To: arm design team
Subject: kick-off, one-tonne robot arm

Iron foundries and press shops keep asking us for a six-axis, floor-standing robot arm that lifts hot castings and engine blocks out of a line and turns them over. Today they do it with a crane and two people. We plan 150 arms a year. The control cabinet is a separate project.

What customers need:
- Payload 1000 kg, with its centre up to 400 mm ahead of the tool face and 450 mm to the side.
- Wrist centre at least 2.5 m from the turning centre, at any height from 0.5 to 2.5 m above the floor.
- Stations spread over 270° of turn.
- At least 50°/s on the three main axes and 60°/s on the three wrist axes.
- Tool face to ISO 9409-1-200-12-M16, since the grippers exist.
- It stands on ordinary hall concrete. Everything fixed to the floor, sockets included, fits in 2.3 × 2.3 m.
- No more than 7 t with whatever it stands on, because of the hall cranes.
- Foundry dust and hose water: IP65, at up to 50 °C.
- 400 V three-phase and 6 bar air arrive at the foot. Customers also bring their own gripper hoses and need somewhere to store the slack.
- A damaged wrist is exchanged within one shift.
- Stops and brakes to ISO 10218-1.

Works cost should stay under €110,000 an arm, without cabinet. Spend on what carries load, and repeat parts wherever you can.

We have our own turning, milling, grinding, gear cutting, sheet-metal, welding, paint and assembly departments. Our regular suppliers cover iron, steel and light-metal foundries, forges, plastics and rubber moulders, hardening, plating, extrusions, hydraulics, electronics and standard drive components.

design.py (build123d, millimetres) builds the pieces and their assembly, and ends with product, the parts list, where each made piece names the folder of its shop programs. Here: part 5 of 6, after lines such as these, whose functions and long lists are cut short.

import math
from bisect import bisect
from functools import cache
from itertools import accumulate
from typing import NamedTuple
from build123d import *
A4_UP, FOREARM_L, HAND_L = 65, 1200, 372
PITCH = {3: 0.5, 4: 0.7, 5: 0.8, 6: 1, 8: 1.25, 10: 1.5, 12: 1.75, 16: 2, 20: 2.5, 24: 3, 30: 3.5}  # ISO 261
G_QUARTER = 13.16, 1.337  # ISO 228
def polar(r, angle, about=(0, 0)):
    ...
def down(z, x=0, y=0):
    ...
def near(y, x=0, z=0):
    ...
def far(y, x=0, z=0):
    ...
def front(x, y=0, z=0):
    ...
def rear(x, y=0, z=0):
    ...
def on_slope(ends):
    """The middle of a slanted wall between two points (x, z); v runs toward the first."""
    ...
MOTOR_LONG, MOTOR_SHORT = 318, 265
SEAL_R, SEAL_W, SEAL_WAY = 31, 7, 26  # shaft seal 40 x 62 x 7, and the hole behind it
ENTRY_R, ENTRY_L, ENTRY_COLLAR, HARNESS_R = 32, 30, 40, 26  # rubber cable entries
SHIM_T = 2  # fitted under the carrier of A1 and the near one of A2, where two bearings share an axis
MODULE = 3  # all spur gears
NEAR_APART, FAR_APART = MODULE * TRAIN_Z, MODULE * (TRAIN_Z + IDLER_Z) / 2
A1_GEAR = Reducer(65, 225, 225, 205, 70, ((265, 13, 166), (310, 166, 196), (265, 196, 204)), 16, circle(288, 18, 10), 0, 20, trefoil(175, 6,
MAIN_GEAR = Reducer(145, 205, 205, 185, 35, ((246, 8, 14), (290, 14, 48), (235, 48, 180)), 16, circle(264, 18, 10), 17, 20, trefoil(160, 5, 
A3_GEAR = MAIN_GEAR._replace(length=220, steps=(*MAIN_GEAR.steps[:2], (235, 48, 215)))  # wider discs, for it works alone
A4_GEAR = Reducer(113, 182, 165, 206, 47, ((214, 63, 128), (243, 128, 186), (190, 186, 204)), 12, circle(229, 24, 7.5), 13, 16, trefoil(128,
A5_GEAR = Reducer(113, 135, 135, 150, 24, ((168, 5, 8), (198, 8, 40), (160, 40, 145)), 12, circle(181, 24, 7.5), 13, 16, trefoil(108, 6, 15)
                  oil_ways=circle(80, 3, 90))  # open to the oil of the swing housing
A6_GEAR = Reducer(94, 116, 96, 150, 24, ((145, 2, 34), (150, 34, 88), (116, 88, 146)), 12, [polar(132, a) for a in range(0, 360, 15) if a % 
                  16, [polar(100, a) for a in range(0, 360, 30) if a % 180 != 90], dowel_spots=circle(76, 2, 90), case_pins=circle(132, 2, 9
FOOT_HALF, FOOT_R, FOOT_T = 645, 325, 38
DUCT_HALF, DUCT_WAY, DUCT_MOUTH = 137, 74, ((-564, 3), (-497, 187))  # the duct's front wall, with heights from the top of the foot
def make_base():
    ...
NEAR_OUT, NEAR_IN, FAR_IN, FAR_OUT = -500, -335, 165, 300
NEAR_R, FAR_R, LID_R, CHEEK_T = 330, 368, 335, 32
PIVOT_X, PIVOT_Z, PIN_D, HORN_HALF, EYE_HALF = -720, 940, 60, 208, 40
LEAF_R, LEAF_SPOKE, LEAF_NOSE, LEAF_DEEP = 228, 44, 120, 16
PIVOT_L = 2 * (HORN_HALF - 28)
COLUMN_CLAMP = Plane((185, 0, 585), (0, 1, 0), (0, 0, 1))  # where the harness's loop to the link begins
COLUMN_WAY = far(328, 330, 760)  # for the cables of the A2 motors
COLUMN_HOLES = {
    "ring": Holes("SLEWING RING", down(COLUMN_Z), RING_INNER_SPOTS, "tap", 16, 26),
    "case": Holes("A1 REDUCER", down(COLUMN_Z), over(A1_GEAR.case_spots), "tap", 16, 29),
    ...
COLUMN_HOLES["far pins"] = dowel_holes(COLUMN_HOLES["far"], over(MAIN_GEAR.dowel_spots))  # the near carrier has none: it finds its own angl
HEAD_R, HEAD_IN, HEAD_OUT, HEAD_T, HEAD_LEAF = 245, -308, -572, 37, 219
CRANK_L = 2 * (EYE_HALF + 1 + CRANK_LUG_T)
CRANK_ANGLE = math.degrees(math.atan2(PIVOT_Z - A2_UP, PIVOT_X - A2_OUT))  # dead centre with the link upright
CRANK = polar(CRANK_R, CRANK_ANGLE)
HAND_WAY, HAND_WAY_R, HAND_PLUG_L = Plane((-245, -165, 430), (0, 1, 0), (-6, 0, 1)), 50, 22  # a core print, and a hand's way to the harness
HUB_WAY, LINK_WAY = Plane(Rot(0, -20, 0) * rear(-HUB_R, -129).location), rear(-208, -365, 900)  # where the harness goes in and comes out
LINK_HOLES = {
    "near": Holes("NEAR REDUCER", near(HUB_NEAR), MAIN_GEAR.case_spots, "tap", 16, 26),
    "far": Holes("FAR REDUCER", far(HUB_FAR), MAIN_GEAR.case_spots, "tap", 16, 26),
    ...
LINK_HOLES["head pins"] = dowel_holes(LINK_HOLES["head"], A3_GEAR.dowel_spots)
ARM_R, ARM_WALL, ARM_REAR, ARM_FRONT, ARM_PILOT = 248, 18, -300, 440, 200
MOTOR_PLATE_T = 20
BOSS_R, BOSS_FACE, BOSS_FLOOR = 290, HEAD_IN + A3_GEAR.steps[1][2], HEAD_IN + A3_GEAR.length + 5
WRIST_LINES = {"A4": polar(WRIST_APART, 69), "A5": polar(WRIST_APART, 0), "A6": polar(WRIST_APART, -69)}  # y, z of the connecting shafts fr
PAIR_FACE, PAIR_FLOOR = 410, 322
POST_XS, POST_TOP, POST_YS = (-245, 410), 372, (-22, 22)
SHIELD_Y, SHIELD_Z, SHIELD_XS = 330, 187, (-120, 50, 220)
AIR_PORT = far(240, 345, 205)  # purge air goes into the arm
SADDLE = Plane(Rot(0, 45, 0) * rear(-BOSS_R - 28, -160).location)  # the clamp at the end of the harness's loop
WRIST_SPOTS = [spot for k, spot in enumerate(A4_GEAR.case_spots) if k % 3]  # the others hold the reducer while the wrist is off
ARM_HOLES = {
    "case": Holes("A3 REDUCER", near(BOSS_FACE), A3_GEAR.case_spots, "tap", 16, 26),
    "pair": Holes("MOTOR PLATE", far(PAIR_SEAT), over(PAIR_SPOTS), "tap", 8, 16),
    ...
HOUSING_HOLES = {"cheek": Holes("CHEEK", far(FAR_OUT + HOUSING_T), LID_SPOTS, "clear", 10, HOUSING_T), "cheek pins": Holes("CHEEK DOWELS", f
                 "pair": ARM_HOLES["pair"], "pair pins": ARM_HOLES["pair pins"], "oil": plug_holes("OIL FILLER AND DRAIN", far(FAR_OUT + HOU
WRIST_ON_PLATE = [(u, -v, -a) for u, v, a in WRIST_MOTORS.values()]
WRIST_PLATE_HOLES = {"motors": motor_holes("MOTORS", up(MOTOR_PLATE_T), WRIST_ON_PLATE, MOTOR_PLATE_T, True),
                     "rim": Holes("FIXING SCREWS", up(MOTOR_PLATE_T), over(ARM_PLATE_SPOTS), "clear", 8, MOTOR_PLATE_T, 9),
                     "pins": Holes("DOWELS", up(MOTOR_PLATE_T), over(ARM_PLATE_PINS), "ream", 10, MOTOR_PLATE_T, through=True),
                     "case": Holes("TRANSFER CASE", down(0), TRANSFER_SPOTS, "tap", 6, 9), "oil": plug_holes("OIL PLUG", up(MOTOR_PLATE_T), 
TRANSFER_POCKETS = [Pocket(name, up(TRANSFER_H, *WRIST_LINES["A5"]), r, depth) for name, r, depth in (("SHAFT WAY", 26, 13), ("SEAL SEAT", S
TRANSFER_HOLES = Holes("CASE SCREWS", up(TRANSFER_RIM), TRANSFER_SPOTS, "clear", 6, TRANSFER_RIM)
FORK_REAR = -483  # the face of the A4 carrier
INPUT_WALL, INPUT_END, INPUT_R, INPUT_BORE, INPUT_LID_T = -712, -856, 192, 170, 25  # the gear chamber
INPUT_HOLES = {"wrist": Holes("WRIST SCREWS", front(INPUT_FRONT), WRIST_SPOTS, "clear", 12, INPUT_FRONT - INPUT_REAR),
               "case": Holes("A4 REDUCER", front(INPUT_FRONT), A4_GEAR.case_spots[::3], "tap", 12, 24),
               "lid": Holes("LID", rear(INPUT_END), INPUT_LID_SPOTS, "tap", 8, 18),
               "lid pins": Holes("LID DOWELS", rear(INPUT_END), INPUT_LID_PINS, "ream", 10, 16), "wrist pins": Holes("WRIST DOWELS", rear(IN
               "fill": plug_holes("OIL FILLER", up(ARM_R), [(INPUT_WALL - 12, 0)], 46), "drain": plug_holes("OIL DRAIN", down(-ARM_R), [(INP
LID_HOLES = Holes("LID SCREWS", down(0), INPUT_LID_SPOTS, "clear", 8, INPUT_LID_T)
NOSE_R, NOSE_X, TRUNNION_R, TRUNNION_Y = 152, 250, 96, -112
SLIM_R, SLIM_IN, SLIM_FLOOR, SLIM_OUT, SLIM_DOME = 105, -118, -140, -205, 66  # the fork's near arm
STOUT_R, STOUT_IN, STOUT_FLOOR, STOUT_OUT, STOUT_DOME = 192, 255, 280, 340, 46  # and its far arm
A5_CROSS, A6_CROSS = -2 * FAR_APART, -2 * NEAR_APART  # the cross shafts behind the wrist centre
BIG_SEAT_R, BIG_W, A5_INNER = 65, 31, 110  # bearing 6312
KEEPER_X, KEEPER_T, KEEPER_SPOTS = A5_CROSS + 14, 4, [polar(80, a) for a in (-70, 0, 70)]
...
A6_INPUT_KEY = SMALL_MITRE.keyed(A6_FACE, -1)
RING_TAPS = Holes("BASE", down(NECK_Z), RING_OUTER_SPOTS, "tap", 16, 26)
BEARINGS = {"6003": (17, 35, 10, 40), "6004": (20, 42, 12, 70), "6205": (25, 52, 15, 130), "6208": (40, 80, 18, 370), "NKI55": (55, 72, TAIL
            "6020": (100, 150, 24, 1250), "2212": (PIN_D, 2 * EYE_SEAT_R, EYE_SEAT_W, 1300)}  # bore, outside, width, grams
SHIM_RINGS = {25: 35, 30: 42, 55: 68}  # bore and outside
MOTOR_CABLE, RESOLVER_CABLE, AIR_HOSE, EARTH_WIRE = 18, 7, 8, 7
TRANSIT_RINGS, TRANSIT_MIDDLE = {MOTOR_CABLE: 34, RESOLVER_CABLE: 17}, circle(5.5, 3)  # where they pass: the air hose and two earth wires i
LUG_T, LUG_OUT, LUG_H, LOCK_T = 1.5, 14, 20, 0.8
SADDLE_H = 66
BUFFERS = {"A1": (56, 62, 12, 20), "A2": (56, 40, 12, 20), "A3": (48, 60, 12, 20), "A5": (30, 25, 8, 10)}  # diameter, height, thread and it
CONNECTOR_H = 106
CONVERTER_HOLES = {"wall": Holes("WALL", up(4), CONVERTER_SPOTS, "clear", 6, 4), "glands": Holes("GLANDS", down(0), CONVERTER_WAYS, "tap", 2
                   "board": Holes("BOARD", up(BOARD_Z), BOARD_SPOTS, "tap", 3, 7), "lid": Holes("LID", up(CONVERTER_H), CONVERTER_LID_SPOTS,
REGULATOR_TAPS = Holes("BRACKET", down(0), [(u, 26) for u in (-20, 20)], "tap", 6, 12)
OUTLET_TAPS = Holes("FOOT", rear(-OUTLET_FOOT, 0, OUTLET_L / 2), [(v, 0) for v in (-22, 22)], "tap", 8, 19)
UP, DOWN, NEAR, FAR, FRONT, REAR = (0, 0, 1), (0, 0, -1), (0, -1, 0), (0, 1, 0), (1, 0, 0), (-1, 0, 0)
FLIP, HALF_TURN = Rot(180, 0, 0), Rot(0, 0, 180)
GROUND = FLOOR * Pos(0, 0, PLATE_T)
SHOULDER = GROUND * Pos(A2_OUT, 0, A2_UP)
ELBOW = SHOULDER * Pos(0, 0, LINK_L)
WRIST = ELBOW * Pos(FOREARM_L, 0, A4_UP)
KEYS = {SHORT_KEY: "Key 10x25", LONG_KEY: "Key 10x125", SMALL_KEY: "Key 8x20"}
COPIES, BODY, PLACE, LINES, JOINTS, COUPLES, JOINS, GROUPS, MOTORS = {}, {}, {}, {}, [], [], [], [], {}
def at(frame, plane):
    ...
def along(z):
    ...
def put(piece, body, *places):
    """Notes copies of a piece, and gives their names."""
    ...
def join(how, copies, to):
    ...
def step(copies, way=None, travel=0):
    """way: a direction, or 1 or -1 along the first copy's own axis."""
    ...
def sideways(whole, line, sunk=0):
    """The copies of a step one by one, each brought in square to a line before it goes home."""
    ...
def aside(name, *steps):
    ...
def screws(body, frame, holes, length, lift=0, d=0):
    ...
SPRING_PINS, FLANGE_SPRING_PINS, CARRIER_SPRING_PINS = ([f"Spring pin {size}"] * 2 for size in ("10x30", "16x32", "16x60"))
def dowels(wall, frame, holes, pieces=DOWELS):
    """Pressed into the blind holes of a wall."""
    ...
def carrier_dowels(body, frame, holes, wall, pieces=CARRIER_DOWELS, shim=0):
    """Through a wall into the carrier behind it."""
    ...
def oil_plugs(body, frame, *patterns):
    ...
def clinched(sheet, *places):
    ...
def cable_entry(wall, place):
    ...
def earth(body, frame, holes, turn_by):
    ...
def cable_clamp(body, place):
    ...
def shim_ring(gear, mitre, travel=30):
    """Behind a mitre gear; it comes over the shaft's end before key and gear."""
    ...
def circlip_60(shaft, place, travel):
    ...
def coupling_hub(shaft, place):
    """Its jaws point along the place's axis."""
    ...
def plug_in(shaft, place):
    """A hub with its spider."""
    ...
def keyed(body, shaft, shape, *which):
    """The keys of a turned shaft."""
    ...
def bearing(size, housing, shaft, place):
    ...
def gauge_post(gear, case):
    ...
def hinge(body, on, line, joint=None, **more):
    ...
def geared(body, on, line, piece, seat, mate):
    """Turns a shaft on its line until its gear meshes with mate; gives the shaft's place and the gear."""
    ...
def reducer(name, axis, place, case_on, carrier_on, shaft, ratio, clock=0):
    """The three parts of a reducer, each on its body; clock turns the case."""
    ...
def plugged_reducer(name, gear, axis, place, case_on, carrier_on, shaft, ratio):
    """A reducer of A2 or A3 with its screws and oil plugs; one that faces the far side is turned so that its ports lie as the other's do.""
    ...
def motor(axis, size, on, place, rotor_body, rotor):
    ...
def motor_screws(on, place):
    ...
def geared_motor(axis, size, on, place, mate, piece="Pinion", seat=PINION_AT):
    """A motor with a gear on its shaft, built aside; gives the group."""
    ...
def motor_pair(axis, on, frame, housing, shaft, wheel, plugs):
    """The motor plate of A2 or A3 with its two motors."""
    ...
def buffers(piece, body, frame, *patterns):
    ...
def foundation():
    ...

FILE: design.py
def shoulder():
    """The link arm between its two reducers, and the drive of A2."""
    line = at(SHOULDER, far(0))
    hinge("link", "column", line, "A2", range=[-40, 107.5])
    line = hinge("A2 shaft", "column", line * HALF_TURN)
    casting, column = put("Link arm", "link", SHOULDER), ["Column-1"]
    steps = [step(casting), *[cable_entry(casting, at(SHOULDER, way)) for way in (HUB_WAY, LINK_WAY)], *earth("link", SHOULDER, LINK_HOLES["earth"], 0),
             step(join("press", put("Hand hole plug", "link", at(SHOULDER, HAND_WAY)), casting), 1, HAND_PLUG_L + 5)]
    for place, ratio in ((line * along(NEAR_IN + SHIM_T), 1 - MAIN_GEAR.ratio), (at(SHOULDER, near(FAR_IN)), 0)):
        steps += plugged_reducer("Main", MAIN_GEAR, "A2", place, "link", "column", "A2 shaft", ratio)
    link = aside("link arm", *steps, *buffers("A2 buffer", "link", SHOULDER, LINK_HOLES["buffers"]))
    shaft = put("A2 shaft", "A2 shaft", line)
    wheel = join("press", put("Main wheel", "A2 shaft", line * along(WHEEL_Y)), shaft)
    housing = put("Gear housing", "column", SHOULDER)
    # The near carrier is screwed down after the splined shaft is in and has set its angle, so that the two reducers share the load.
    steps = [step(link, UP, 800), carrier_dowels("column", GROUND, COLUMN_HOLES["far pins"], column), screws("column", GROUND, COLUMN_HOLES["far"], 70),
             step(put("Cheek shim", "column", at(SHOULDER, near(NEAR_IN + SHIM_T))), FRONT, 560), step(shaft, FAR, 600), screws("column", GROUND, COLUMN_HOLES["near"], 70),
             step(join("press", put("Shaft seal", "column", at(SHOULDER, far(FAR_IN + CHEEK_T - SEAL_W - 1))), column), FAR, 230), *keyed("A2 shaft", line, A2_SHAFT), step(wheel, FAR, 80),
             dowels(column, GROUND, COLUMN_HOLES["lid pins"]), step(housing, FAR, 130), screws("column", SHOULDER, HOUSING_HOLES["cheek"], 35), *oil_plugs("column", SHOULDER, HOUSING_HOLES["oil"]),
             *motor_pair("A2", "column", SHOULDER, housing, shaft, wheel, 0)]
    covers = put("Cheek cover", "column", *[at(SHOULDER, near(NEAR_OUT + LEAF_DEEP)) * Rot(0, 0, angle) for angle in (0, 120, 240)])
    return [*steps, step(covers, NEAR, 30), screws("column", GROUND, COLUMN_HOLES["leaves"], 16, LEAF_T)]


CYLINDER = at(GROUND, Plane((PIVOT_X, 0, PIVOT_Z), (math.sin(math.radians(CRANK_ANGLE)), 0, -math.cos(math.radians(CRANK_ANGLE))), (-CRANK[0], 0, -CRANK[1])))
STUD_L, STUD_IN, TIE_IN, TIE_L = 60, 30, 24, 720

def counterbalance():
    rear_eye, front_eye = at(CYLINDER, near(EYE_HALF)), at(CYLINDER, far(-EYE_HALF, 0, CLOSED_L))
    hinge("cylinder", "column", at(CYLINDER, far(0)), "cylinder swing")
    JOINTS.append({"name": "cylinder stroke", "type": "slide", "on": "cylinder", "moves": "rod", "at": tuple((CYLINDER * along(PISTON_AT)).position), "axis": tuple(CYLINDER.z_axis.direction), "range": [0, STROKE]})
    out, back = tuple(CYLINDER.z_axis.direction), tuple(-CYLINDER.z_axis.direction)
    cap, head, piston = (CYLINDER * along(z) for z in (CAP_AT, HEAD_AT, PISTON_AT))
    seated = lambda groove: groove.face.location * along(1.5 - groove.depth)

    def bearings(eye, pin_body):
        """Each lies against the shoulder in the eye; the lugs hold their inner rings on the pin."""
        places = [at(PLACE[eye[0]], seat.face) * along(-seat.depth) for seat in EYE_SEATS]
        return [step(join("press", put("Bearing 2212 outer ring", BODY[eye[0]], place), eye) + put("Bearing 2212 inner ring", pin_body, place), 1, EYE_SEAT_W + 5) for place in places]

    eye = put("Cylinder eye", "rod", front_eye)
    aside("rod eye", step(eye), *bearings(eye, "link"), step(put("Eye stud", "rod", front_eye * EYE_HOLES[0].places[0] * along(STUD_L - STUD_IN)), 1, 35))
    aside("piston", step(put("Piston", "rod", piston)), step(put("Piston seal", "rod", piston * along(PISTON_SEAL[1])), back, 35), {"put": put("Guide ring", "rod", piston * along(GUIDE_RING[1])), "in_place": "wound"},
          step(put("Rod O-ring", "rod", piston * seated(ROD_GROOVE)), out, 15), step(put("Piston rod", "rod", piston * along(ROD_AT)), out, 10), step(put("Piston screw", "rod", piston * along(PISTON_SUNK) * FLIP), back, 60))
    aside("cylinder head", step(put("Cylinder head", "cylinder", head)), step(put("Rod gland", "cylinder", head), out, 40), screws("cylinder", head, GLAND_TAPS, 20, GLAND_T),
          step(put("O-ring 108x3", "cylinder", head * seated(BARREL_GROOVE)), back, 15))
    plate, eye, seats = put("Cylinder cap", "cylinder", cap), put("Cap eye", "cylinder", rear_eye), [head * Pos(u, v, HEAD_L) for u, v in TIE_SPOTS]
    steps = [step(plate), step(join("weld", eye, plate), back, 10), *bearings(eye, "column"), step(put("Breather", "cylinder", cap * CAP_HOLES[1].places[0]), 1, 12),
             step(put("Tie rod", "cylinder", *[cap * place * along(TIE_L - TIE_IN) for place in CAP_HOLES[0].places]), out, 30), step(put("Barrel", "cylinder", CYLINDER * along(BARREL_AT)), out, 720),
             step(["@piston"], out, 720), step(["@cylinder head"], out, 180), step(put("Tie washer", "cylinder", *seats), out, 30), step(put("Tie nut", "cylinder", *[place * along(3) for place in seats]), out, 30),
             step(["@rod eye"], out, 45), step(put("Accumulator seal", "cylinder", *[at(head, seat.face) * along(-seat.depth) for seat in ACCU_SEATS]), back, 10),
             step(put("Accumulator", "cylinder", *[CYLINDER * Pos(x, 0, 0) for x in (ACCU_X, -ACCU_X)]), back, 20)]
    for side in (CYLINDER, CYLINDER * HALF_TURN):
        guard = at(side, Plane((0, 0, 0), UP, FAR))
        steps += [{"put": put("Accumulator guard", "cylinder", guard), "path": [tuple(Vector(back) * 40), tuple(side.x_axis.direction * 120)]},
                  step(put("Screw M8x16", "cylinder", at(side, front(CAP_HALF + GUARD_T, 0, CAP_AT + CAP_T / 2 - 4)), at(side, front(HEAD_HALF + GUARD_T, 0, HEAD_AT + HEAD_L - 14))), 1, 18),
                  step(put("Gallery plug", "cylinder", at(side, front(HEAD_HALF - GALLERY_SEATS[0].depth, 0, HEAD_AT + GALLERY_Z))), 1, 18)]
    for piece, seat in zip(("Pressure gauge", "Filling valve", "Relief valve"), PORT_SEATS[0] + PORT_SEATS[1]):
        steps += [step(put("Port seal", "cylinder", at(head, seat.face) * along(-seat.depth)), 1, 10), step(put(piece, "cylinder", at(head, seat.face)), 1, 16)]
    steps = [{"put": aside("counterbalance", *steps), "path": [tuple(Vector(out) * 15), (0, 0, 700)]}]
    for piece, body, place, length in (("Pivot pin", "column", at(GROUND, far(-PIVOT_L / 2, PIVOT_X, PIVOT_Z)), PIVOT_L), ("Crank pin", "link", at(SHOULDER, far(-CRANK_L / 2, *CRANK)), CRANK_L)):
        pin_copy = put(piece, body, place)
        steps += [step(pin_copy, NEAR, length + 10), circlip_60(pin_copy, place * along(length + PIN_PLAY), 12)]
    return steps


def elbow():
    """The arm with the drive of A3."""
    line = at(ELBOW, far(0))
    hinge("arm", "link", line, "A3", range=[-200, 55])
    line = hinge("A3 shaft", "arm", line * HALF_TURN)
    arm, shaft, place = put("Arm", "arm", ELBOW), put("A3 shaft", "A3 shaft", line), line * along(HEAD_IN)
    wheel = join("press", put("Main wheel", "A3 shaft", line * along(WHEEL_Y)), shaft)
    seals = join("press", put("Shaft seal", "arm", at(ELBOW, far(PAIR_FLOOR - SEAL_W - 1)), at(ELBOW, near(BOSS_FLOOR + SEAL_W + 1))), arm)  # each lip faces its oil
    aside("A3 shaft", step(shaft), *keyed("A3 shaft", line, A3_SHAFT), step(wheel, FAR, 80))
    aside("arm", step(arm), *oil_plugs("arm", ELBOW, ARM_HOLES["fill"], ARM_HOLES["drain"]), step(put("Air fitting", "arm", at(ELBOW, AIR_PORT)), 1, 12), *cable_clamp("arm", at(ELBOW, SADDLE)),
          step(seals[:1], FAR, 80), step(["@A3 shaft"], FAR, 600), step(seals[1:], NEAR, 190), *plugged_reducer("A3", A3_GEAR, "A3", place, "arm", "link", "A3 shaft", -A3_GEAR.ratio),
          *motor_pair("A3", "arm", ELBOW, arm, shaft, wheel, 180), *buffers("A3 buffer", "arm", ELBOW, ARM_HOLES["low stop"], ARM_HOLES["high stop"]))
    return [step(["@arm"], FAR, 100), carrier_dowels("link", SHOULDER, LINK_HOLES["head pins"], ["Link arm-1"], CARRIER_SPRING_PINS), screws("link", SHOULDER, LINK_HOLES["head"], 70)]


def idler(name, piece, pin_place, mate):
    line, gear = geared(name, "fork", pin_place, piece, along(20), mate)
    post = join("press", put("Idler pin", "fork", pin_place), ["Fork-1"])
    rings = [join("press", put("Bearing 6205 outer ring", name, pin_place * along(z)), gear) + join("press", put("Bearing 6205 inner ring", "fork", pin_place * along(z)), post) for z in (20, 35)]
    way = tuple(pin_place.z_axis.direction)
    aside(name, step(gear), step(rings[0], -1, 20), step(rings[1], 1, 20))
    return gear, [step(post, way, 80), step(["@" + name], way, 70), step(join("snap", put("Circlip 25", "fork", pin_place * along(50.05)), post), way, 35)]


def sleeved(name, mitre, shaft, place):
    """A cross shaft of A6 with its mitre gear, in its bearing sleeve."""
    sleeve, spindle = put("Bearing sleeve", "fork", place), put("A6 cross shaft", name, shaft)
    aside(name, step(sleeve), step(bearing("6208", sleeve, spindle, place * along(-SLEEVE_END)), FAR, 20), step(bearing("6208", sleeve, spindle, place * along(SLEEVE_TOP - 18)), NEAR, 20),
          step(spindle, FAR, 140), step(put("Cross spacer", name, shaft * along(SLEEVE_TOP)), NEAR, 40), shim_ring(mitre, SMALL_MITRE), *keyed(name, shaft, A6_CROSS_SHAFT), step(join("press", mitre, spindle), FAR, 30))
    return spindle, [step(["@" + name], NEAR, 200), screws("fork", place, SLEEVE_HOLES, 16)]


def hand():
    """The swing housing with the reducers of A5 and A6, and the flange."""
    hinge("swing", "fork", at(WRIST, far(0)), "A5", range=[-118, 118])
    hinge("flange", "swing", at(WRIST, front(0)), "A6", range=[-350, 350])
    line, place = hinge("A6 input", "swing", at(WRIST, front(0))), at(WRIST, rear(A6_FACE))
    housing, gear = put("Swing housing", "swing", WRIST), reducer("A6", "A6", place, "swing", "flange", "A6 input", A6_GEAR.ratio)
    mitre = join("press", put("Small mitre gear", "A6 input", line), gear[2:])
    aside("A6 reducer", step(gear), gauge_post(A6_GEAR, gear), step(bearing("6208", housing, gear[2:], line * along(NOSE_BEARING)), REAR, 100), shim_ring(mitre, SMALL_MITRE), *keyed("A6 input", place, Turned([], keys=[A6_INPUT_KEY])))
    flange = at(WRIST, front(A6_FACE + FRICTION_T))
    plate = put("Tool flange", "flange", flange)
    aside("tool flange", step(plate), step(put("O-ring 108x3", "flange", flange * FLANGE_GROOVE.face.location * along(1.5 - FLANGE_GROOVE.depth)), 1, 15),
          dowels(plate, flange, FLANGE_HOLES[3], FLANGE_SPRING_PINS))
    steps = [step(housing), *oil_plugs("swing", WRIST, SWING_HOLES["oil"], SWING_HOLES["nose oil"]), step(join("press", put("Tube seal", "swing", at(WRIST, far(TRUNNION_Y + 25))), housing), NEAR, 45),
             dowels(housing, WRIST, SWING_HOLES["a6 pins"], SPRING_PINS), step(["@A6 reducer"], FRONT, 240), screws("swing", place, case_holes(A6_GEAR), 50), {"put": mitre, "path": [(-30, 0, 0), (0, 300, 0)]},
             step(put("Friction shim", "flange", at(WRIST, front(A6_FACE))), FRONT, 30), step(["@tool flange"], FRONT, 20), screws("flange", flange, FLANGE_HOLES[0], 40)]
    line, place = hinge("A5 input", "fork", at(WRIST, far(0))), at(WRIST, near(STOUT_IN))
    steps += [step(reducer("A5", "A5", place, "swing", "fork", "A5 input", 1 - A5_GEAR.ratio), FAR, 120), screws("swing", place, case_holes(A5_GEAR), 40)]
    return housing, mitre, steps


def wrist():
    """Fork and input housing, with the trains of A4, A5 and A6; gives the steps that fit it to the arm, and the places of the three pinion shafts."""
    axis = hinge("fork", "arm", at(WRIST, front(0)), "A4", range=[-350, 350])
    fork = put("Fork", "fork", WRIST)
    swing, last_mitre, steps = hand()
    centre, mitre = geared("A6 centre shaft", "fork", at(WRIST, near(0)), "Small mitre gear", Pos(), last_mitre)
    spindle, near_steps = sleeved("A6 centre shaft", mitre, centre, at(WRIST, near(0)))
    trunnion = at(WRIST, far(TRUNNION_Y))
    aside("hand", *steps, step(join("press", put("Bearing 6020 outer ring", "swing", trunnion), swing) + put("Bearing 6020 inner ring", "fork", trunnion), NEAR, 30))
    gear = join("press", put("Train gear", "A6 centre shaft", centre * along(NEAR_GEAR_Y)), spindle)
    between, idler_steps = idler("near idler", "Near idler", at(WRIST, near(SLIM_FLOOR, -NEAR_APART)), gear)
    cross, first = geared("A6 cross shaft", "fork", at(WRIST, near(0, A6_CROSS)), "Train gear", along(NEAR_GEAR_Y), between)
    small = put("Small mitre gear", "A6 cross shaft", cross)
    spindle, cross_steps = sleeved("A6 cross shaft", small, cross, at(WRIST, near(0, A6_CROSS)))
    near_steps += [*cross_steps, step(gear, NEAR, 70), step(join("press", first, spindle), NEAR, 70), *idler_steps,
                   dowels(fork, WRIST, SLIM_DOWELS, SPRING_PINS), step(put("Near cover", "fork", WRIST), NEAR, 30), screws("fork", WRIST, SLIM_COVER_HOLES, 25)]

    line = LINES["A5 input"]
    stub = join("press", put("A5 stub shaft", "A5 input", line), ["A5 reducer input-1"])
    gear = join("press", put("Train gear", "A5 input", line * along(FAR_GEAR_Y)), stub)
    far_cover = put("Far cover", "fork", WRIST)
    aside("A5 stub shaft", step(stub), step(bearing("6208", fork, stub, line * along(STOUT_FLOOR - STUB_SEAT_W)), NEAR, 100), *keyed("A5 input", line, A5_STUB_SHAFT), step(gear, FAR, 60),
          step(bearing("6205", far_cover, stub, line * along(STOUT_OUT)), FAR, 20))
    between, idler_steps = idler("far idler", "Far idler", at(WRIST, far(STOUT_FLOOR, -FAR_APART)), gear)
    cross, first = geared("A5 cross shaft", "fork", at(WRIST, far(0, A5_CROSS)), "Train gear", along(FAR_GEAR_Y), between)
    spindle, large = put("A5 cross shaft", "A5 cross shaft", cross), put("Large mitre gear", "A5 cross shaft", cross)
    aside("A5 cross shaft", step(spindle), step(bearing("6312", fork, spindle, cross * along(A5_INNER)), NEAR, 110), step(bearing("6312NR", fork, spindle, cross * along(STOUT_FLOOR) * FLIP), FAR, 90),
          circlip_60(spindle, cross * along(STOUT_FLOOR), 55), shim_ring(large, BIG_MITRE), *keyed("A5 cross shaft", cross, A5_CROSS_SHAFT), step(join("press", large, spindle), NEAR, 35))
    far_steps = [carrier_dowels("fork", WRIST, FORK_HOLES["a5 pins"], fork), screws("fork", WRIST, FORK_HOLES["a5"], 60), step(["@A5 stub shaft"], FAR, 170), step(["@A5 cross shaft"], FAR, 310),
                 step(put("Bearing keeper", "fork", at(WRIST, FORK_HOLES["keepers"].face)), FAR, 70), screws("fork", WRIST, FORK_HOLES["keepers"], 16, KEEPER_T),
                 step(join("press", first, spindle), FAR, 60), *idler_steps, dowels(fork, WRIST, STOUT_DOWELS, SPRING_PINS), step(far_cover, FAR, 30), screws("fork", WRIST, STOUT_COVER_HOLES, 25)]

    lines, mitres, shafts = {"A4": hinge("A4 input", "arm", axis)}, {}, {}
    for name, body, piece, x, mate in (("A5", "A5 tube", "Large mitre gear", A5_CROSS, large), ("A6", "A6 shaft", "Small mitre gear", A6_CROSS, small)):
        lines[name], mitres[name] = geared(body, "fork", axis, piece, along(x) * FLIP, mate)
        shafts[name] = put(body, body, lines[name])
    needles = []
    for x in NEEDLES_AT:
        needles.append(join("press", put("Needle bearing cup", "A5 tube", axis * along(x)), shafts["A5"]) + put("Needle bearing needles", "A5 tube", axis * along(x)))
    aside("A6 shaft", step(shafts["A6"]), shim_ring(mitres["A6"], SMALL_MITRE, 90), *keyed("A6 shaft", lines["A6"], A6_SHAFT, 1), step(join("press", mitres["A6"], shafts["A6"]), FRONT, 90),
          step(bearing("6004", fork, shafts["A6"], axis * along(PILOT_X)), FRONT, 20))
    aside("A5 tube", step(shafts["A5"]), step(bearing("6312NR", fork, shafts["A5"], axis * along(FORK_REAR)), REAR, 350), circlip_60(shafts["A5"], lines["A5"] * along(FORK_REAR) * FLIP, 330),
          step(needles[0], REAR, 60), step(needles[1], FRONT, 55), shim_ring(mitres["A5"], BIG_MITRE), *keyed("A5 tube", lines["A5"], A5_TUBE, 1), step(join("press", mitres["A5"], shafts["A5"]), FRONT, 35),
          step(["@A6 shaft"], FRONT, 520))
    place = at(WRIST, rear(FORK_REAR))
    gear = reducer("A4", "A4", place, "arm", "fork", "A4 input", A4_GEAR.ratio)
    shafts["A4"], housing, lid = gear[2:], put("Input housing", "arm", WRIST), at(WRIST, front(INPUT_END - INPUT_LID_T))
    cover, fixing = put("Input lid", "arm", lid), case_holes(A4_GEAR)
    wheels = {name: join("press", put(f"{name} wheel", BODY[shafts[name][0]], line * along(STATIONS[name] + 4)), shafts[name]) for name, line in lines.items()}
    aside("A4 reducer", step(gear), gauge_post(A4_GEAR, gear), step(wheels["A4"], REAR, 40))
    steps = [step(fork), *oil_plugs("fork", WRIST, *[holes for name, holes in FORK_HOLES.items() if name.endswith("oil")]), step(put("Shim ring 30", "fork", axis * along(PILOT_X + PILOT_W)), REAR, 260),
             step(["@A5 tube"], REAR, 260), step(["@hand"], FRONT, 500), *far_steps, step(put("Support shim", "fork", at(WRIST, near(TRUNNION_Y))), UP, 200), *near_steps,
             *buffers("A5 buffer", "fork", WRIST, FORK_HOLES["top stop"], FORK_HOLES["low stop"]),
             step(["@A4 reducer"], REAR, 400), screws("fork", place, carrier_holes(A4_GEAR), 120), step(housing, REAR, 230), *sideways(screws("arm", place, fixing._replace(spots=fixing.spots[::3]), 65), axis, fixing.sunk)]
    pinion_lines, spindles, seals, last = {}, {}, [], []
    before = {"A4": [], "A6": [*keyed("A6 shaft", lines["A6"], A6_SHAFT, 0), step(wheels["A6"], REAR, 160)],
              "A5": [step(bearing("NKI55", shafts["A4"], shafts["A5"], axis * along(TAIL_X)), REAR, 160), step(put("Tube spacer", "A5 tube", axis * along(TAIL_X) * FLIP), REAR, 160),
                     *keyed("A5 tube", lines["A5"], A5_TUBE, 0), step(wheels["A5"], REAR, 160)]}
    for name, wheel in wheels.items():
        line, pinion = geared(f"{name} line", "arm", at(WRIST, front(0, *WRIST_LINES[name])), "Pinion", along(STATIONS[name]), wheel)
        spindles[name], pinion_lines[name] = put("Pinion shaft", f"{name} line", line), line
        spacers = [step(put("Long spacer", f"{name} line", line * along(x)), FRONT, 160) for x in range(STATIONS["A6"], STATIONS[name], STATION_STEP)]
        aside(f"{name} pinion shaft", step(spindles[name]), *keyed(f"{name} line", line, PINION_SHAFT, 1), *spacers, step(join("press", pinion, spindles[name]), FRONT, 160),
              step(bearing("6205", housing, spindles[name], line * along(INPUT_WALL)), FRONT, 20))
        steps += [*before[name], step([f"@{name} pinion shaft"], REAR, 200)]
        last.append(step(bearing("6208", cover, spindles[name], line * along(INPUT_END - 18)), REAR, 90))
        seals += join("press", put("Shaft seal", "arm", at(WRIST, front(INPUT_END - INPUT_LID_T, *WRIST_LINES[name]))), cover)
    aside("input lid", step(cover), step(seals, FRONT, 30))
    steps += [*last, step(put("Shaft spacer", "A6 shaft", axis * along(INPUT_END)), REAR, 30), step(bearing("6205", cover, shafts["A6"], axis * along(INPUT_END - 15)), REAR, 20),
              dowels(housing, WRIST, INPUT_HOLES["lid pins"]), step(["@input lid"], REAR, 90), screws("arm", lid, LID_HOLES, 40), *oil_plugs("arm", WRIST, INPUT_HOLES["fill"], INPUT_HOLES["drain"])]
    for name, line in pinion_lines.items():
        steps += [*keyed(f"{name} line", line, PINION_SHAFT, 0), coupling_hub(spindles[name], line * along(PINION_END) * FLIP)]
    return [dowels(["Arm-1"], ELBOW, ARM_HOLES["wrist pins"], SPRING_PINS), step(aside("wrist", *steps), FRONT, 250), *sideways(screws("arm", place, fixing._replace(spots=WRIST_SPOTS), 160), axis, fixing.sunk)], pinion_lines


def wrist_motors(lines):
    face, inside = at(ELBOW, rear(ARM_REAR, 0, A4_UP)), at(ELBOW, front(ARM_REAR, 0, A4_UP))
    plate, pins, steps, motors = put("Wrist motor plate", "arm", face), dowels(["Arm-1"], ELBOW, ARM_HOLES["rear pins"]), [], []
    for (name, line), (u, v, angle), plugs in zip(lines.items(), WRIST_ON_PLATE, (-90, -90, 90)):
        body, line, place = f"{name} line", line * along(-FOREARM_L), face * Pos(u, v, MOTOR_PLATE_T) * Rot(0, 0, angle + plugs)
        shaft = put("Transfer shaft" if name == "A5" else "Connecting shaft", body, line)
        front_coupling = plug_in(shaft, line * along(COUPLING_AT[1]))
        if name == "A5":
            gear, case = join("press", put("Train gear", body, line * along(TRANSFER_X)), shaft), put("Transfer case", "arm", inside)
            aside("transfer shaft", step(shaft), *keyed(body, line, TRANSFER_SHAFT, 0), step(gear, REAR, 60), step(bearing("6003", plate, shaft, line * along(ARM_REAR - 10)), REAR, 20))
            aside("wrist motor plate", step(plate), *oil_plugs("arm", face, WRIST_PLATE_HOLES["oil"]), step(["@transfer shaft"], FRONT, 20), step(case, FRONT, 580), screws("arm", inside, TRANSFER_HOLES, 20),
                  step(join("press", put("Shaft seal", "arm", inside * TRANSFER_POCKETS[0].face.location * along(-1) * FLIP), case), FRONT, 500), *keyed(body, line, TRANSFER_SHAFT, 1), *front_coupling)
            unit = geared_motor(name, "Long", "arm", place, gear, "Train gear", ARM_REAR - MOTOR_PLATE_T - TRANSFER_X - TRAIN_W)
        else:
            steps.append(step(aside(f"{name} connecting shaft", step(shaft), *keyed(body, line, CONNECTING_SHAFT), *plug_in(shaft, line * along(REAR_END) * FLIP), *front_coupling), REAR, 650))
            flange = line * along(ARM_REAR - MOTOR_PLATE_T)
            parts = motor(name, "Short" if name == "A6" else "Long", "arm", place, body, flange * FLIP)
            unit = aside(f"{name} motor", step(parts), step(put("Long spacer", body, flange * along(MOTOR_SHOULDER)), 1, 80), coupling_hub(parts[4:], line * along(COUPLING_AT[0])))
        motors += [step(unit, REAR, 110), motor_screws("arm", place)]
    return [*steps, pins, step(["@wrist motor plate"], REAR, 650), screws("arm", face, WRIST_PLATE_HOLES["rim"], 25), *motors]

def hose_box():
    frame = ELBOW * along(POST_TOP)
    floor, wall = put("Box floor", "arm", frame), put("Box wall", "arm", ELBOW * along(BOX_Z))
    bracket, outlet = at(frame, near(OUTLET_AT[1])), at(ELBOW, Plane(OUTLET_AT, UP, FRONT))
    end = join("weld", put("Box front", "arm", at(ELBOW, front(BOX_FRONT - SHEET_T, 0, BOX_Z))), floor)
    blocks = put("Corner block", "arm", *[PLACE[wall[0]] * Pos(*spot, BOX_H - CORNER_W) * Rot(0, 0, BOX_SLANT) for spot in BOX_BLOCKS])
    aside("box wall", step(wall), clinched(wall, *[PLACE[wall[0]] * place * along(-SHEET_T) * FLIP for place in BOX_WALL_HOLES.places]), step(join("weld", blocks, wall), UP, 20))
    join("weld", wall, floor)
    aside("hose box", step(floor), clinched(floor, *[frame * Pos(*spot, BOX_FLOOR_T) for spot in OUTLET_SPOTS]), step(["@box wall"], UP, 20),
          step(end, FRONT, 20), step(join("snap", put("Hose inlet", "arm", at(ELBOW, front(BOX_FRONT, INLET_AT[0], BOX_Z + INLET_AT[1]))), end), FRONT, 15),
          step(put("Outlet bracket", "arm", bracket), DOWN, 20), step(put("Screw M6x12", "arm", *[at(frame, down(-4, *spot)) for spot in OUTLET_SPOTS]), DOWN, 14),
          step(put("Hose outlet", "arm", outlet), UP, 20), screws("arm", outlet, OUTLET_TAPS, 20, 4))
    lid = ELBOW * along(BOX_Z + BOX_H)
    sheet = put("Box lid", "arm", lid)
    aside("box lid", step(sheet), clinched(sheet, *[lid * Pos(*spot) * FLIP for spot in BOX_LID_SPOTS]))
    return [step(["@hose box"], UP, 100), screws("arm", ELBOW, ARM_HOLES["posts"], 25, BOX_FLOOR_T), step(["@box lid"], UP, 20), step(put("Box rail", "arm", lid * along(SHEET_T)), UP, 20),
            step(put("Box strap", "arm", *[at(ELBOW, front(x, BOX_NEAR - SHEET_T, BOX_Z + STRAP_Z)) for x in STRAP_XS]), UP, 120),
            step(put("Screw M6x16", "arm", *[lid * Pos(*spot, 2 * SHEET_T + RAIL_T) for spot in BOX_LID_SPOTS]), UP, 18), screws("arm", ELBOW * along(BOX_Z), BOX_WALL_HOLES, 12, SHEET_T, d=6),
            step(put("Screw M6x12", "arm", *[lid * Pos(*spot, SHEET_T) for spot in BOX_BLOCKS]), UP, 14)]


def shield():
    inner, outer, holes = at(ELBOW, near(SHIELD_Y + SHIELD_T)), at(ELBOW, near(SHIELD_Y + 2 * SHIELD_T)), ARM_HOLES["shield"]
    unit = at(ELBOW, near(SHIELD_Y + SHIELD_T, *REGULATOR_AT))
    aside("regulator", step(put("Regulator bracket", "arm", outer)), step(put("Air regulator", "arm", unit), NEAR, 20), screws("arm", unit, REGULATOR_TAPS, 16, SHIELD_T))
    return [step(put("Shield", "arm", inner), UP, 220), step(["@regulator"], FAR, 60), screws("arm", ELBOW, holes._replace(spots=holes.spots[:1]), 16, SHIELD_T), screws("arm", ELBOW, holes._replace(spots=holes.spots[1:]), 25, 2 * SHIELD_T)]


def lay_out():
    steps = [*foundation(), *shoulder(), *counterbalance(), *elbow()]
    wrist_steps, lines = wrist()
    return [*steps, *wrist_steps, *wrist_motors(lines), *shield(), *hose_box()]


def placed(name, piece):
    return [place * piece for place in COPIES[name]]


# ---------------------------------------------------------------- harness
POWER, SIGNAL, AIR, EARTH = "black rubber", "#3a7d44 rubber", "#2a62b8 plastic", "#a8c020 plastic"


def cable(d, *points, finish=POWER):
    """Through (body, point) or (body, point, direction); between two others it takes their direction."""
    spots = [Vector(p[1]) for p in points]
    ways = [Vector(p[2]) if len(p) > 2 else (spots[k + 1] - spots[k]).normalized() + (spots[k] - spots[k - 1]).normalized() for k, p in enumerate(points)]
    return {"d": d, "finish": finish, "through": [[p[0], tuple(spot), tuple(way.normalized())] for p, spot, way in zip(points, spots, ways)]}


def lane(route, side, above):
    """The points of one cable in a bundle that follows a route."""
    points, beside = [], Vector(FAR)
    for body, spot, way in cable(0, *route)["through"]:
        beside = (beside - Vector(way) * beside.dot(Vector(way))).normalized()
        points.append((body, Vector(spot) + beside * side + beside.cross(Vector(way)) * above, way))
    return points


def on(body, frame, *points):
    """Points (x, y, z), or (x, y, z, direction), of a frame."""
    return [(body, (frame * Pos(p[:3])).position, *p[3:]) for p in points]


def passing(body, place, *heights, way=1):
    """Points on the axis of an entry, a gland or a clamp."""
    return [(body, (place * along(z)).position, place.z_axis.direction * way) for z in heights]


def motor_sockets(axis, k):
    """Where the motor cable and the resolver cable end."""
    housing = MOTORS[axis][k][0]
    place, mouth = PLACE[housing], (MOTOR_LONG if housing.startswith("Long") else MOTOR_SHORT) - PLUG_BACK
    return [(BODY[housing], (place * Pos(side, PLUG_OUT, mouth)).position, place.z_axis.direction) for side, _ in (POWER_PLUG, SIGNAL_PLUG)]


def harness():
    low, high = (at(GROUND * along(FOOT_T), on_slope(ends)) for ends in (LOW_PANEL, HIGH_PANEL))
    converter, column_clamp, saddle = at(GROUND * along(FOOT_T), near(-DUCT_HALF, *CONVERTER_AT)), at(GROUND, COLUMN_CLAMP), at(ELBOW, SADDLE)
    socket = lambda panel, u, v=0: passing("base", panel * Pos(u, v), PANEL_T + CONNECTOR_H - 9, 0, way=-1)
    gland = lambda spot: passing("base", converter * Pos(*spot), 12, -32, way=-1)
    lug = lambda copy: passing(BODY[copy], PLACE[copy] * Pos(LUG_OUT, 0), LUG_H, way=-1)
    clamped = lambda body, place: passing(body, at(place, near(0, 0, SADDLE_H / 2)), -16, 16)
    gripped = lambda spot: passing("base", PLACE["Cable transit-1"] * Pos(*spot), 10, -TRANSIT_L - 5, way=-1)

    # All go through the transit, under the well and up the lined tube of A1: nine motor cables in a ring round the thin ones.
    # They lie loose for 1.1 m between the transit and the column's clamp, so that A1 twists them by 140 degrees a metre.
    trunk = [*on("base", GROUND, (-330, 0, 78, (10, 0, -1)), (-110, 0, 70, FRONT), (0, 0, TUBE_ENDS[0], UP)), *on("column", GROUND, (0, 0, TUBE_ENDS[1] + 5, UP))]
    # Those of the arm go on in a loop to the link, up inside it, and in a second loop to the arm.
    a2_loop = [*clamped("column", column_clamp), *on("column", GROUND, (298, -40, 700), (200, -130, 800), (70, -185, 880), (-80, -195, 905), (-165, -185, 1030), (-40, -165, 1135), (130, -150, 1090))]
    in_link = [*passing("link", at(SHOULDER, HUB_WAY), 15, -35, way=-1), *on("link", SHOULDER, (-150, -95, 60), (-100, -120, 300), (-50, -200, 560), (-50, -325, 780)), *passing("link", at(SHOULDER, LINK_WAY), -35, 15)]
    a3_loop = [*on("link", ELBOW, (-590, -335, -510)), *on("arm", ELBOW, (-770, -270, -200), (-530, -190, 65)), *clamped("arm", saddle), *on("arm", ELBOW, (-150, -105, 322), (-120, 30, 343, FAR))]
    upper = [*a2_loop, *in_link, *a3_loop]
    a2_way = lambda x, z: passing("column", GROUND * Pos(x, 0, z) * COLUMN_WAY.location, -ENTRY_L - 10, 15)
    # A row: the motor; its angle in the trunk and in the upper bundle; its way from there; and how far the resolver cable lies beside that way.
    motors = [("A1", 0, 340, None, on("column", GROUND, (30, 42, 590), (120, 160, 600)), (14, 0, 0)),
              ("A1", 1, 180, None, on("column", GROUND, (20, -42, 575), (115, -135, 615)), (0, -14, 0)),
              ("A2", 0, 60, None, [*on("column", GROUND, (90, 52, 610), (235, 110, 640)), *a2_way(-6, -10), *on("column", GROUND, (610, 470, 915))], (13, 0, 0)),
              ("A2", 1, 20, None, [*on("column", GROUND, (85, 66, 618), (225, 122, 668)), *a2_way(-6, 10), *on("column", GROUND, (420, 470, 860))], (13, 0, 0)),
              ("A3", 0, 100, 90, on("arm", ELBOW, (-30, 190, 322), (150, 275, 292), (275, 345, 255), (250, 450, 190)), (0, -10, -10)),
              ("A3", 1, 140, 162, on("arm", ELBOW, (-130, 200, 315), (-182, 310, 270), (-190, 400, 205)), (0, 0, 14)),
              ("A4", 0, 220, 234, on("arm", ELBOW, (-190, 135, 338), (-330, 150, 315)), (0, 0, 14)),
              ("A5", 0, 260, 306, on("arm", ELBOW, (-170, 190, 318), (-290, 280, 262)), (0, 0, 14)),
              ("A6", 0, 300, 18, on("arm", ELBOW, (-150, 210, 302), (-260, 310, 240), (-350, 425, 110), (-355, 330, -110), (-360, 110, -200), (-365, -70, -170)), (14, 0, 0))]
    glands = [(CONVERTER_WAYS[k], polar(4.5, angle, CONVERTER_WAYS[k])) for k, count in enumerate((3, 2, 3, 2)) for angle in (90, 210, 330)[:count]]
    runs = []
    for (axis, k, angle, turn_by, via, shift), (_, entry) in zip(motors, glands):
        power, signal = motor_sockets(axis, k)
        onward = [lane(upper, *polar(r, turn_by + a)) if turn_by else [] for r, a in ((16.5, 0), (21.5, 36))]
        start = socket(low, *polar(24, 2 * angle, (math.copysign(55, math.cos(math.radians(angle))), 0)))
        runs += [cable(MOTOR_CABLE, *start, *gripped(polar(TRANSIT_RINGS[MOTOR_CABLE], angle)), *lane(trunk, *polar(26.5, angle)), *onward[0], *via, power),
                 cable(RESOLVER_CABLE, *gland(entry), *gripped(polar(TRANSIT_RINGS[RESOLVER_CABLE], angle)), *lane(trunk, *polar(13.5, angle)), *onward[1], *[(p[0], p[1] + Vector(shift), *p[2:]) for p in via], signal, finish=SIGNAL)]
    for plug, (_, (u, v)) in zip(BOARD_PLUGS, glands):  # their tails, inside the converter box
        runs.append(cable(3, *on("base", converter, (u, v, 12, NEAR), ((u + plug[0]) / 2, (v + plug[1]) / 2, 36), (*plug, BOARD_Z + BOARD_T + 6, FAR))))
    regulator = REGULATOR_AT[0], SHIELD_Y + SHIELD_T - 21, REGULATOR_AT[1]
    nipples = [passing("base", PLACE[f"Hose nipple-{k}"], 10, 34, way=way)[::way] for k, way in ((1, 1), (2, -1))]
    return [*runs, cable(RESOLVER_CABLE, *socket(high, -55), *on("base", GROUND, (-760, -55, 300), (-705, -45, 160)), *[(*p[:2], -p[2]) for p in gland(glands[-1][1])[::-1]]),
            cable(AIR_HOSE, *socket(high, 55), *on("base", GROUND, (-750, 40, 300), (-680, 15, 200)), *gripped(TRANSIT_MIDDLE[0]), *lane(trunk, 4, 0), *lane(upper, 3.5, 0),
                  *on("arm", ELBOW, (0, 190, 345), (150, 265, 340), (330, 300, 320), (*regulator[:2], regulator[2] + 6, DOWN)), finish=AIR),
            cable(AIR_HOSE, *on("arm", ELBOW, (regulator[0] - 30, regulator[1], regulator[2] - 21, REAR)), *passing("arm", at(ELBOW, AIR_PORT), 21, way=-1), finish=AIR),
            cable(EARTH_WIRE, *socket(low, 55), *gripped(TRANSIT_MIDDLE[2]), *on("base", GROUND, (-360, 40, 105)), *lug("Earth lug-1"), finish=EARTH),
            cable(EARTH_WIRE, *socket(low, -55), *gripped(TRANSIT_MIDDLE[1]), *lane(trunk, -4, 0), *lane(upper, -4, 0)[:len(a2_loop)], *lug("Earth lug-2"), finish=EARTH),
            cable(16, *nipples[0], *on("base", GROUND, (110, 170, 60)), *nipples[1])]


# ---------------------------------------------------------------- parts list
ORANGE, BLACK, GREY, DARK = "#e8730c paint", "black paint", "#9a9a9e paint", "#4b4b50 paint"
MADE = [("ductile iron", ORANGE, "Base, Column, Link arm, Arm, Input housing, Fork, Swing housing"),
        ("aluminium A356", ORANGE, "Gear housing, Near cover, Far cover"),
        ("aluminium A356", "aluminium", "Transfer case"),
        ("aluminium 6061-T6", ORANGE, "Motor plate, Wrist motor plate"),
        ("aluminium 6061-T6", "aluminium", "Input lid"),
        ("mild steel S235", GREY, "Floor plate, Floor wing, Shield, Regulator bracket, Box rail, Box strap"),
        ("mild steel S235", ORANGE, "Cheek cover"),
        ("mild steel S235", GREY, "Junction box, Junction side, Junction floor, High panel, Corner block"),
        ("mild steel S235", BLACK, "Duct, Duct side, Duct front, Duct cover, Junction lid, Low panel, Accumulator guard, Box floor, Box wall, Box front, Box lid, Outlet bracket"),
        ("structural steel S355", BLACK, "Barrel, Cylinder cap, Cylinder head, Cylinder eye, Cap eye"),
        ("structural steel S355", "steel", "Cable tube, Cheek shim, Carrier shim, Bearing keeper"),
        ("steel C45", "steel", "Bearing sleeve, Piston, Short spacer, Long spacer, Cross spacer, Tube spacer, Shaft spacer, Support shim"),
        ("steel C45", "chrome", "Piston rod"),
        ("steel C45", "blackened steel", "Locating pin, Sword pin, Gauge post"),
        ("acetal (POM)", "black plastic", "Cable liner"),
        ("foam", "black rubber", "Duct gasket"),
        ("alloy steel 42CrMo4", "blackened steel", "Tool flange, Pivot pin, Crank pin"),
        ("alloy steel 42CrMo4", "steel", "A2 shaft, A3 shaft, Connecting shaft, Transfer shaft, Pinion shaft, A5 tube, A6 shaft, A5 cross shaft, A5 stub shaft, A6 cross shaft, Idler pin"),
        ("case-hardening steel 16MnCr5", "steel", "Pinion, A1 wheel, Main wheel, A4 wheel, A5 wheel, A6 wheel"),
        ("FR4", "green plastic", "Converter board")]
MOTOR_NM, MOTOR_NM_A = {"Long": 48, "Short": 36}, 1.6  # at standstill; so wound, they give 290 V at 3000 rpm
REDUCER_NM = {"A1": 44000, "Main": 31000, "A3": 36750, "A4": 17500, "A5": 17500, "A6": 12250}  # what each bears at every start and stop; twice that in an emergency stop


def bought(name, material="steel", finish="steel", grams=None, threads=()):
    return {"bought": name, "material": material, "finish": finish, **({"grams": grams} if grams else {}), **({"threads": list(threads)} if threads else {})}


def male(d, start, end, pitch=0):
    return [{"male": True, "d": d, "pitch": pitch or PITCH[d], "from": (0, 0, start), "to": (0, 0, end)}]


def parts_list():
    pieces = {name: {"folder": name.lower().replace(" ", "_"), "material": material, "finish": finish} for material, finish, names in MADE for name in names.split(", ")}
    for size, kw, kilos in (("Long", 8.6, (8, 13, 8.5, 3.2, 0.4)), ("Short", 5.4, (7, 9, 6.5, 3.2, 0.4))):
        name = f"AC servomotor 192 square, {MOTOR_NM[size]} Nm at {math.ceil(MOTOR_NM[size] / MOTOR_NM_A)} A, 400 V {kw} kW, with resolver, thermistor and 24 V brake"
        for part, material, finish, kg in zip(("housing", "stator", "rotor", "brake", "resolver"), ("aluminium", "steel", "steel", "steel", "steel"), (DARK, "copper", "steel", "blackened steel", "brass"), kilos):
            pieces[f"{size} motor {part}"] = bought(name, material, finish, 1000 * kg)
    for size, gear, kilos in (("A1", A1_GEAR, (90, 125, 11)), ("Main", MAIN_GEAR, (84, 162, 3)), ("A3", A3_GEAR, (97, 197, 4)), ("A4", A4_GEAR, (68, 66, 6)), ("A5", A5_GEAR, (22, 38, 1.3)), ("A6", A6_GEAR, (19, 20, 3))):
        name = f"two-stage cycloidal reducer {gear.ratio}:1, flange {2 * gear.steps[1][0]}, {gear.length} long, {REDUCER_NM[size]} Nm to start and stop, with main bearings and seals"
        pieces |= {f"{size} reducer case": bought(name, "steel", ORANGE, 1000 * kilos[0], [thread for port in oil_ports(gear) for thread in port.threads]), f"{size} reducer input": bought(name, grams=1000 * kilos[2]),
                   f"{size} reducer carrier": bought(name, "steel", ORANGE, 1000 * kilos[1], carrier_holes(gear).threads if gear is not A4_GEAR else ())}
    for size, (d, outside, width, grams) in BEARINGS.items():
        rollers = {"2212": "spherical roller bearing BS2-2212-2RS, sealed and greased", "NKI55": "needle roller bearing with inner ring NKI 55/25 C3"}
        kind = rollers.get(size, f"ball bearing {size}-2RS {'C4' if size == '6205' else 'C3'}")
        for ring_name, share in (("outer", 0.65), ("inner", 0.35)):
            pieces[f"Bearing {size} {ring_name} ring"] = bought(f"{kind}, {d} x {outside} x {width}", grams=round(share * grams))
    for name, gear in (("Train gear", TRAIN_GEAR), ("Near idler", NEAR_IDLER), ("Far idler", FAR_IDLER)):
        pieces[name] = bought(f"stock spur gear module {MODULE}, {gear.teeth} teeth, {gear.width} wide, case-hardened, flanks ground to grade 5, finished bore {gear.bore:.0f}{' with keyway' * bool(gear.keyway)}")
    pieces |= {name: bought(f"parallel key DIN6885 A {key.w} x {key.h} x {key.length}") for key, name in KEYS.items()}
    pieces |= {f"{axis} buffer": bought(f"polyurethane stop buffer {d} x {h} with stud M{m}", "rubber", "#3c3c40 rubber", threads=male(m, 0, -length)) for axis, (d, h, m, length) in BUFFERS.items()}
    pieces |= {name: {"bought": "ISO4762 " + name.split()[1], "finish": "blackened steel"} for name in COPIES if name.startswith("Screw")}
    slewing, needles, enclosure = "crossed roller slewing bearing 620 x 880 x 71, sealed, with a centring bore H6", "drawn cup needle bearing HK3020, 30 x 37 x 20", f"die-cast enclosure {CONVERTER_L} x {CONVERTER_W} x 60, IP67, tapped to order"
    return pieces | {
        "Slewing outer ring": bought(slewing, "steel", ORANGE, 44000, RING_TAPS.threads), "Slewing inner ring": bought(slewing, "steel", ORANGE, 68000),
        "Needle bearing cup": bought(needles, grams=21.45), "Needle bearing needles": bought(needles, grams=17.55),
        "Large mitre gear": bought("mitre gear module 4, 30 teeth, hardened and lapped"), "Small mitre gear": bought("mitre gear module 3.5, 26 teeth, hardened and lapped"),
        "Coupling hub": bought("hub of a backlash-free jaw coupling, size 28, 160 Nm, bore 38 with keyway"), "Coupling spider": bought("spider for a jaw coupling of size 28, 98 Shore A", "TPU", "#c0281e plastic"),
        **{f"Shim ring {d}": bought(f"shim ring DIN 988 {d} x {outside} x {SHIM_RING_T}", "spring steel") for d, outside in SHIM_RINGS.items()},
        "Shaft seal": bought("rotary shaft seal 40 x 62 x 7, type A, FKM", "rubber FKM", "black rubber"), "Tube seal": bought("rotary shaft seal 100 x 120 x 12, type A, FKM", "rubber FKM", "black rubber"),
        "Piston seal": bought("piston seal 100 x 88 x 12.5, polyurethane with its own anti-extrusion ring, 400 bar", "TPU", "#2a62b8 plastic"),
        "Accumulator seal": bought("bonded seal M30, steel and NBR, 400 bar", finish="zinc steel"), "Port seal": bought("bonded seal M16, steel and NBR, 400 bar", finish="zinc steel"),
        "Rod gland": bought("flanged rod gland cartridge 50 x 64, with guide bush, rod seal, O-ring and wiper", "bronze", "bronze"),
        "Guide ring": bought("PTFE-bronze guide tape 9.7 x 2.5, cut to length", "PTFE", "#6b4a2b plastic"), "Rod O-ring": bought("ORING 34x3", "rubber NBR", "black rubber"), "Friction shim": bought(f"diamond-coated friction shim {2 * (A6_GEAR.hub_r - 1)} x {FRICTION_BORE} x {FRICTION_T}, cut to drawing", "spring steel"), "O-ring 108x3": bought("ORING 108x3", "rubber NBR", "black rubber"),
        "Breather": bought("sintered breather plug M10x1 with a flat hexagon head", "bronze", "bronze", threads=male(10, 0, -8, 1)), "Relief valve": bought(f"pressure relief valve M16x1.5, sealed at {RELIEF_BAR} bar", grams=110, threads=male(16, 0, -12, 1.5)),
        "Accumulator": bought("bladder accumulator 6 l, 400 bar, port M30x2", "steel", DARK, 15500, male(30, HEAD_AT, HEAD_AT + 16, 2)),
        "Pressure gauge": bought("pressure gauge 50, 0 to 600 bar, back entry M16x1.5", grams=180, threads=male(16, 0, -12, 1.5)),
        "Filling valve": bought("test and filling coupling M16x1.5, 400 bar", threads=male(16, 0, -12, 1.5)),
        "Gallery plug": bought("screw plug M16x1.5 with captive seal, 400 bar", threads=male(16, 0, -12, 1.5)),
        "Oil plug": bought("taper screw plug DIN906 M16x1.5, steel, hexagon socket 8", "steel", "blackened steel", threads=male(16, 0, -10, 1.5)),
        "Hose nipple": bought("hose nipple M16x1.5, push-on, for 10 mm oil hose", "brass", "brass", threads=male(16, 0, -12, 1.5)),
        "Air fitting": bought("push-in pneumatic fitting G1/4, 8 mm tube, straight, 10 bar", "brass", "nickel", 23, male(G_QUARTER[0], 0, -7, G_QUARTER[1])),
        "Cable gland": bought("cable gland M25 x 1.5 with an insert for three 7 mm cables, nylon, IP68", "PA6", "#b8b8bc plastic", 19, male(25, 0, -9, 1.5)),
        "Cable entry": bought("split rubber cable grommet for a 64 hole, which grips a bundle of 52", "rubber EPDM", "black rubber"), "Hand hole plug": bought("rubber sealing plug for a 100 mm hole", "rubber EPDM", "black rubber"),
        "Cable transit": bought("round split multi-cable transit 100 with flange and gasket, for 21 cables, with strain relief, IP66", "PA6", "black plastic", 420),
        "Cable clamp": bought("block clamp DIN 3015, group 6, for 52", "PP", "black plastic"), "Earth lug": bought("angled cable lug, 16 mm2, for M8", "copper", "tin"),
        "Lock washer": bought("serrated lock washer DIN 6798 A M8", "spring steel", "zinc steel"),
        "Blanking plug": bought("blind rubber grommet for a 20 mm hole, 3 mm panel", "rubber", "black rubber"), "Clinch nut": {"bought": "CLINCH M6", "finish": "zinc steel"},
        "Connector block": bought("connector housing with two keyed Han 24 B modular sockets, 690 V 80 A", "aluminium", "#6c6c70 paint", 3200),
        "Converter box": bought(enclosure, "aluminium", DARK, threads=[thread for name in ("glands", "board", "lid") for thread in CONVERTER_HOLES[name].threads]), "Converter lid": bought(enclosure, "aluminium", DARK),
        "Air regulator": bought("air pressure regulator G1/4 with gauge, 0.1 to 2 bar", "aluminium", GREY, 260, REGULATOR_TAPS.threads),
        "Hose outlet": bought("dress pack clamp with ball joint and trumpet, NW 70, brass inserts", "PA6", "black plastic", 1400, OUTLET_TAPS.threads), "Hose inlet": bought("rubber grommet for conduit NW 52", "rubber", "black rubber"),
        "Circlip 25": bought("shaft circlip DIN 471 25 x 1.2", "spring steel", "blackened steel") | {"flexible": True}, "Circlip 60": bought("shaft circlip DIN 471 60 x 2", "spring steel", "blackened steel") | {"flexible": True},
        "Dowel 10x30": {"bought": "ISO2338 10x30"}, "Carrier dowel": bought("hardened pull-out dowel ISO 8735 16 x 60, tapped M8"),
        "Sword dowel": bought("hardened diamond locating pin 10 x 30, straight"), "Carrier sword dowel": bought("hardened diamond locating pin 16 x 60, straight, tapped M8"),
        **{f"Spring pin {size}": bought(f"slotted spring pin ISO 8752 {size.replace('x', ' x ')}, heavy duty", "spring steel", "blackened steel") for size in ("10x30", "16x32", "16x60")},
        "Anchor": bought(f"bonded anchor rod M16 x {ANCHOR_L} with cones, 8.8", "steel", "zinc steel", threads=male(16, 0, -100)), "Anchor nut": bought("serrated flange nut M16, DIN 6923", "steel", "zinc steel", threads=[male(16, 0, 16)[0] | {"male": False}]),
        "Base bolt": bought("hexagon bolt ISO 4017 M30 x 90, 8.8", "steel", "zinc steel", threads=male(30, 0, -90)), "Base washer": bought("washer ISO 7089 M30", "steel", "zinc steel"),
        "Tie rod": bought(f"tie rod M16 x {TIE_L}, 10.9, threaded at both ends", "steel", "blackened steel", threads=male(16, 0, -40) + male(16, 30 - TIE_L, -TIE_L)), "Tie washer": {"bought": "ISO7089 M16"}, "Tie nut": {"bought": "ISO4032 M16"},
        "Eye stud": bought("stud DIN 976 M30x2 x 60, 10.9", threads=male(30, 0, -STUD_L, 2)), "Piston screw": bought("socket cap screw ISO 4762 M24 x 55, 12.9", threads=male(24, 0, -55))}


def drive(axis, speed, ratio, limit, **more):
    """The motors' torque at standstill through the gearing; a servo gives two and a half times that for a moment, unless the controller holds it to what the reducers bear at every start."""
    motors = MOTORS[axis]
    rated = round(len(motors) * MOTOR_NM[motors[0][0].split()[0]] * ratio * EFFICIENCY, -2)
    return {"joint": axis, "by": [motors[0][1], motors[0][4]], "rated": rated, "peak": min(2.5 * rated, limit), "speed": speed, "brake": True, **more}


EFFICIENCY = 0.85
PAYLOAD, LOAD_AT = 1000, (400, 450)  # kg; ahead of the flange and beside its axis

if __name__ == "__main__":
    steps = lay_out()
    assembly = Compound(children=[
        *placed("Floor plate", make_floor_plate()),  # Floor plate
        *placed("Floor wing", make_floor_wing()),  # Floor wing
        *placed("Base", make_base()),  # Base
        *placed("Locating pin", make_locating_pin()),  # Locating pin
        *placed("Sword pin", make_sword_pin()),  # Sword pin
        *placed("Cable tube", make_cable_tube()),  # Cable tube
        *placed("Cable liner", make_cable_liner()),  # Cable liner
        *placed("Duct", make_duct()),  # Duct
        *placed("Duct side", make_duct_side()),  # Duct side
        *placed("Duct front", make_duct_front()),  # Duct front
        *placed("Duct gasket", make_duct_gasket()),  # Duct gasket
        *placed("Junction side", make_junction_side()),  # Junction side
        *placed("Duct cover", make_duct_cover()),  # Duct cover
        *placed("Junction box", make_junction_box()),  # Junction box
        *placed("Junction lid", make_junction_lid()),  # Junction lid
        *placed("Junction floor", make_junction_floor()),  # Junction floor
        *placed("Corner block", make_corner_block()),  # Corner block
        *placed("Low panel", make_low_panel()),  # Low panel
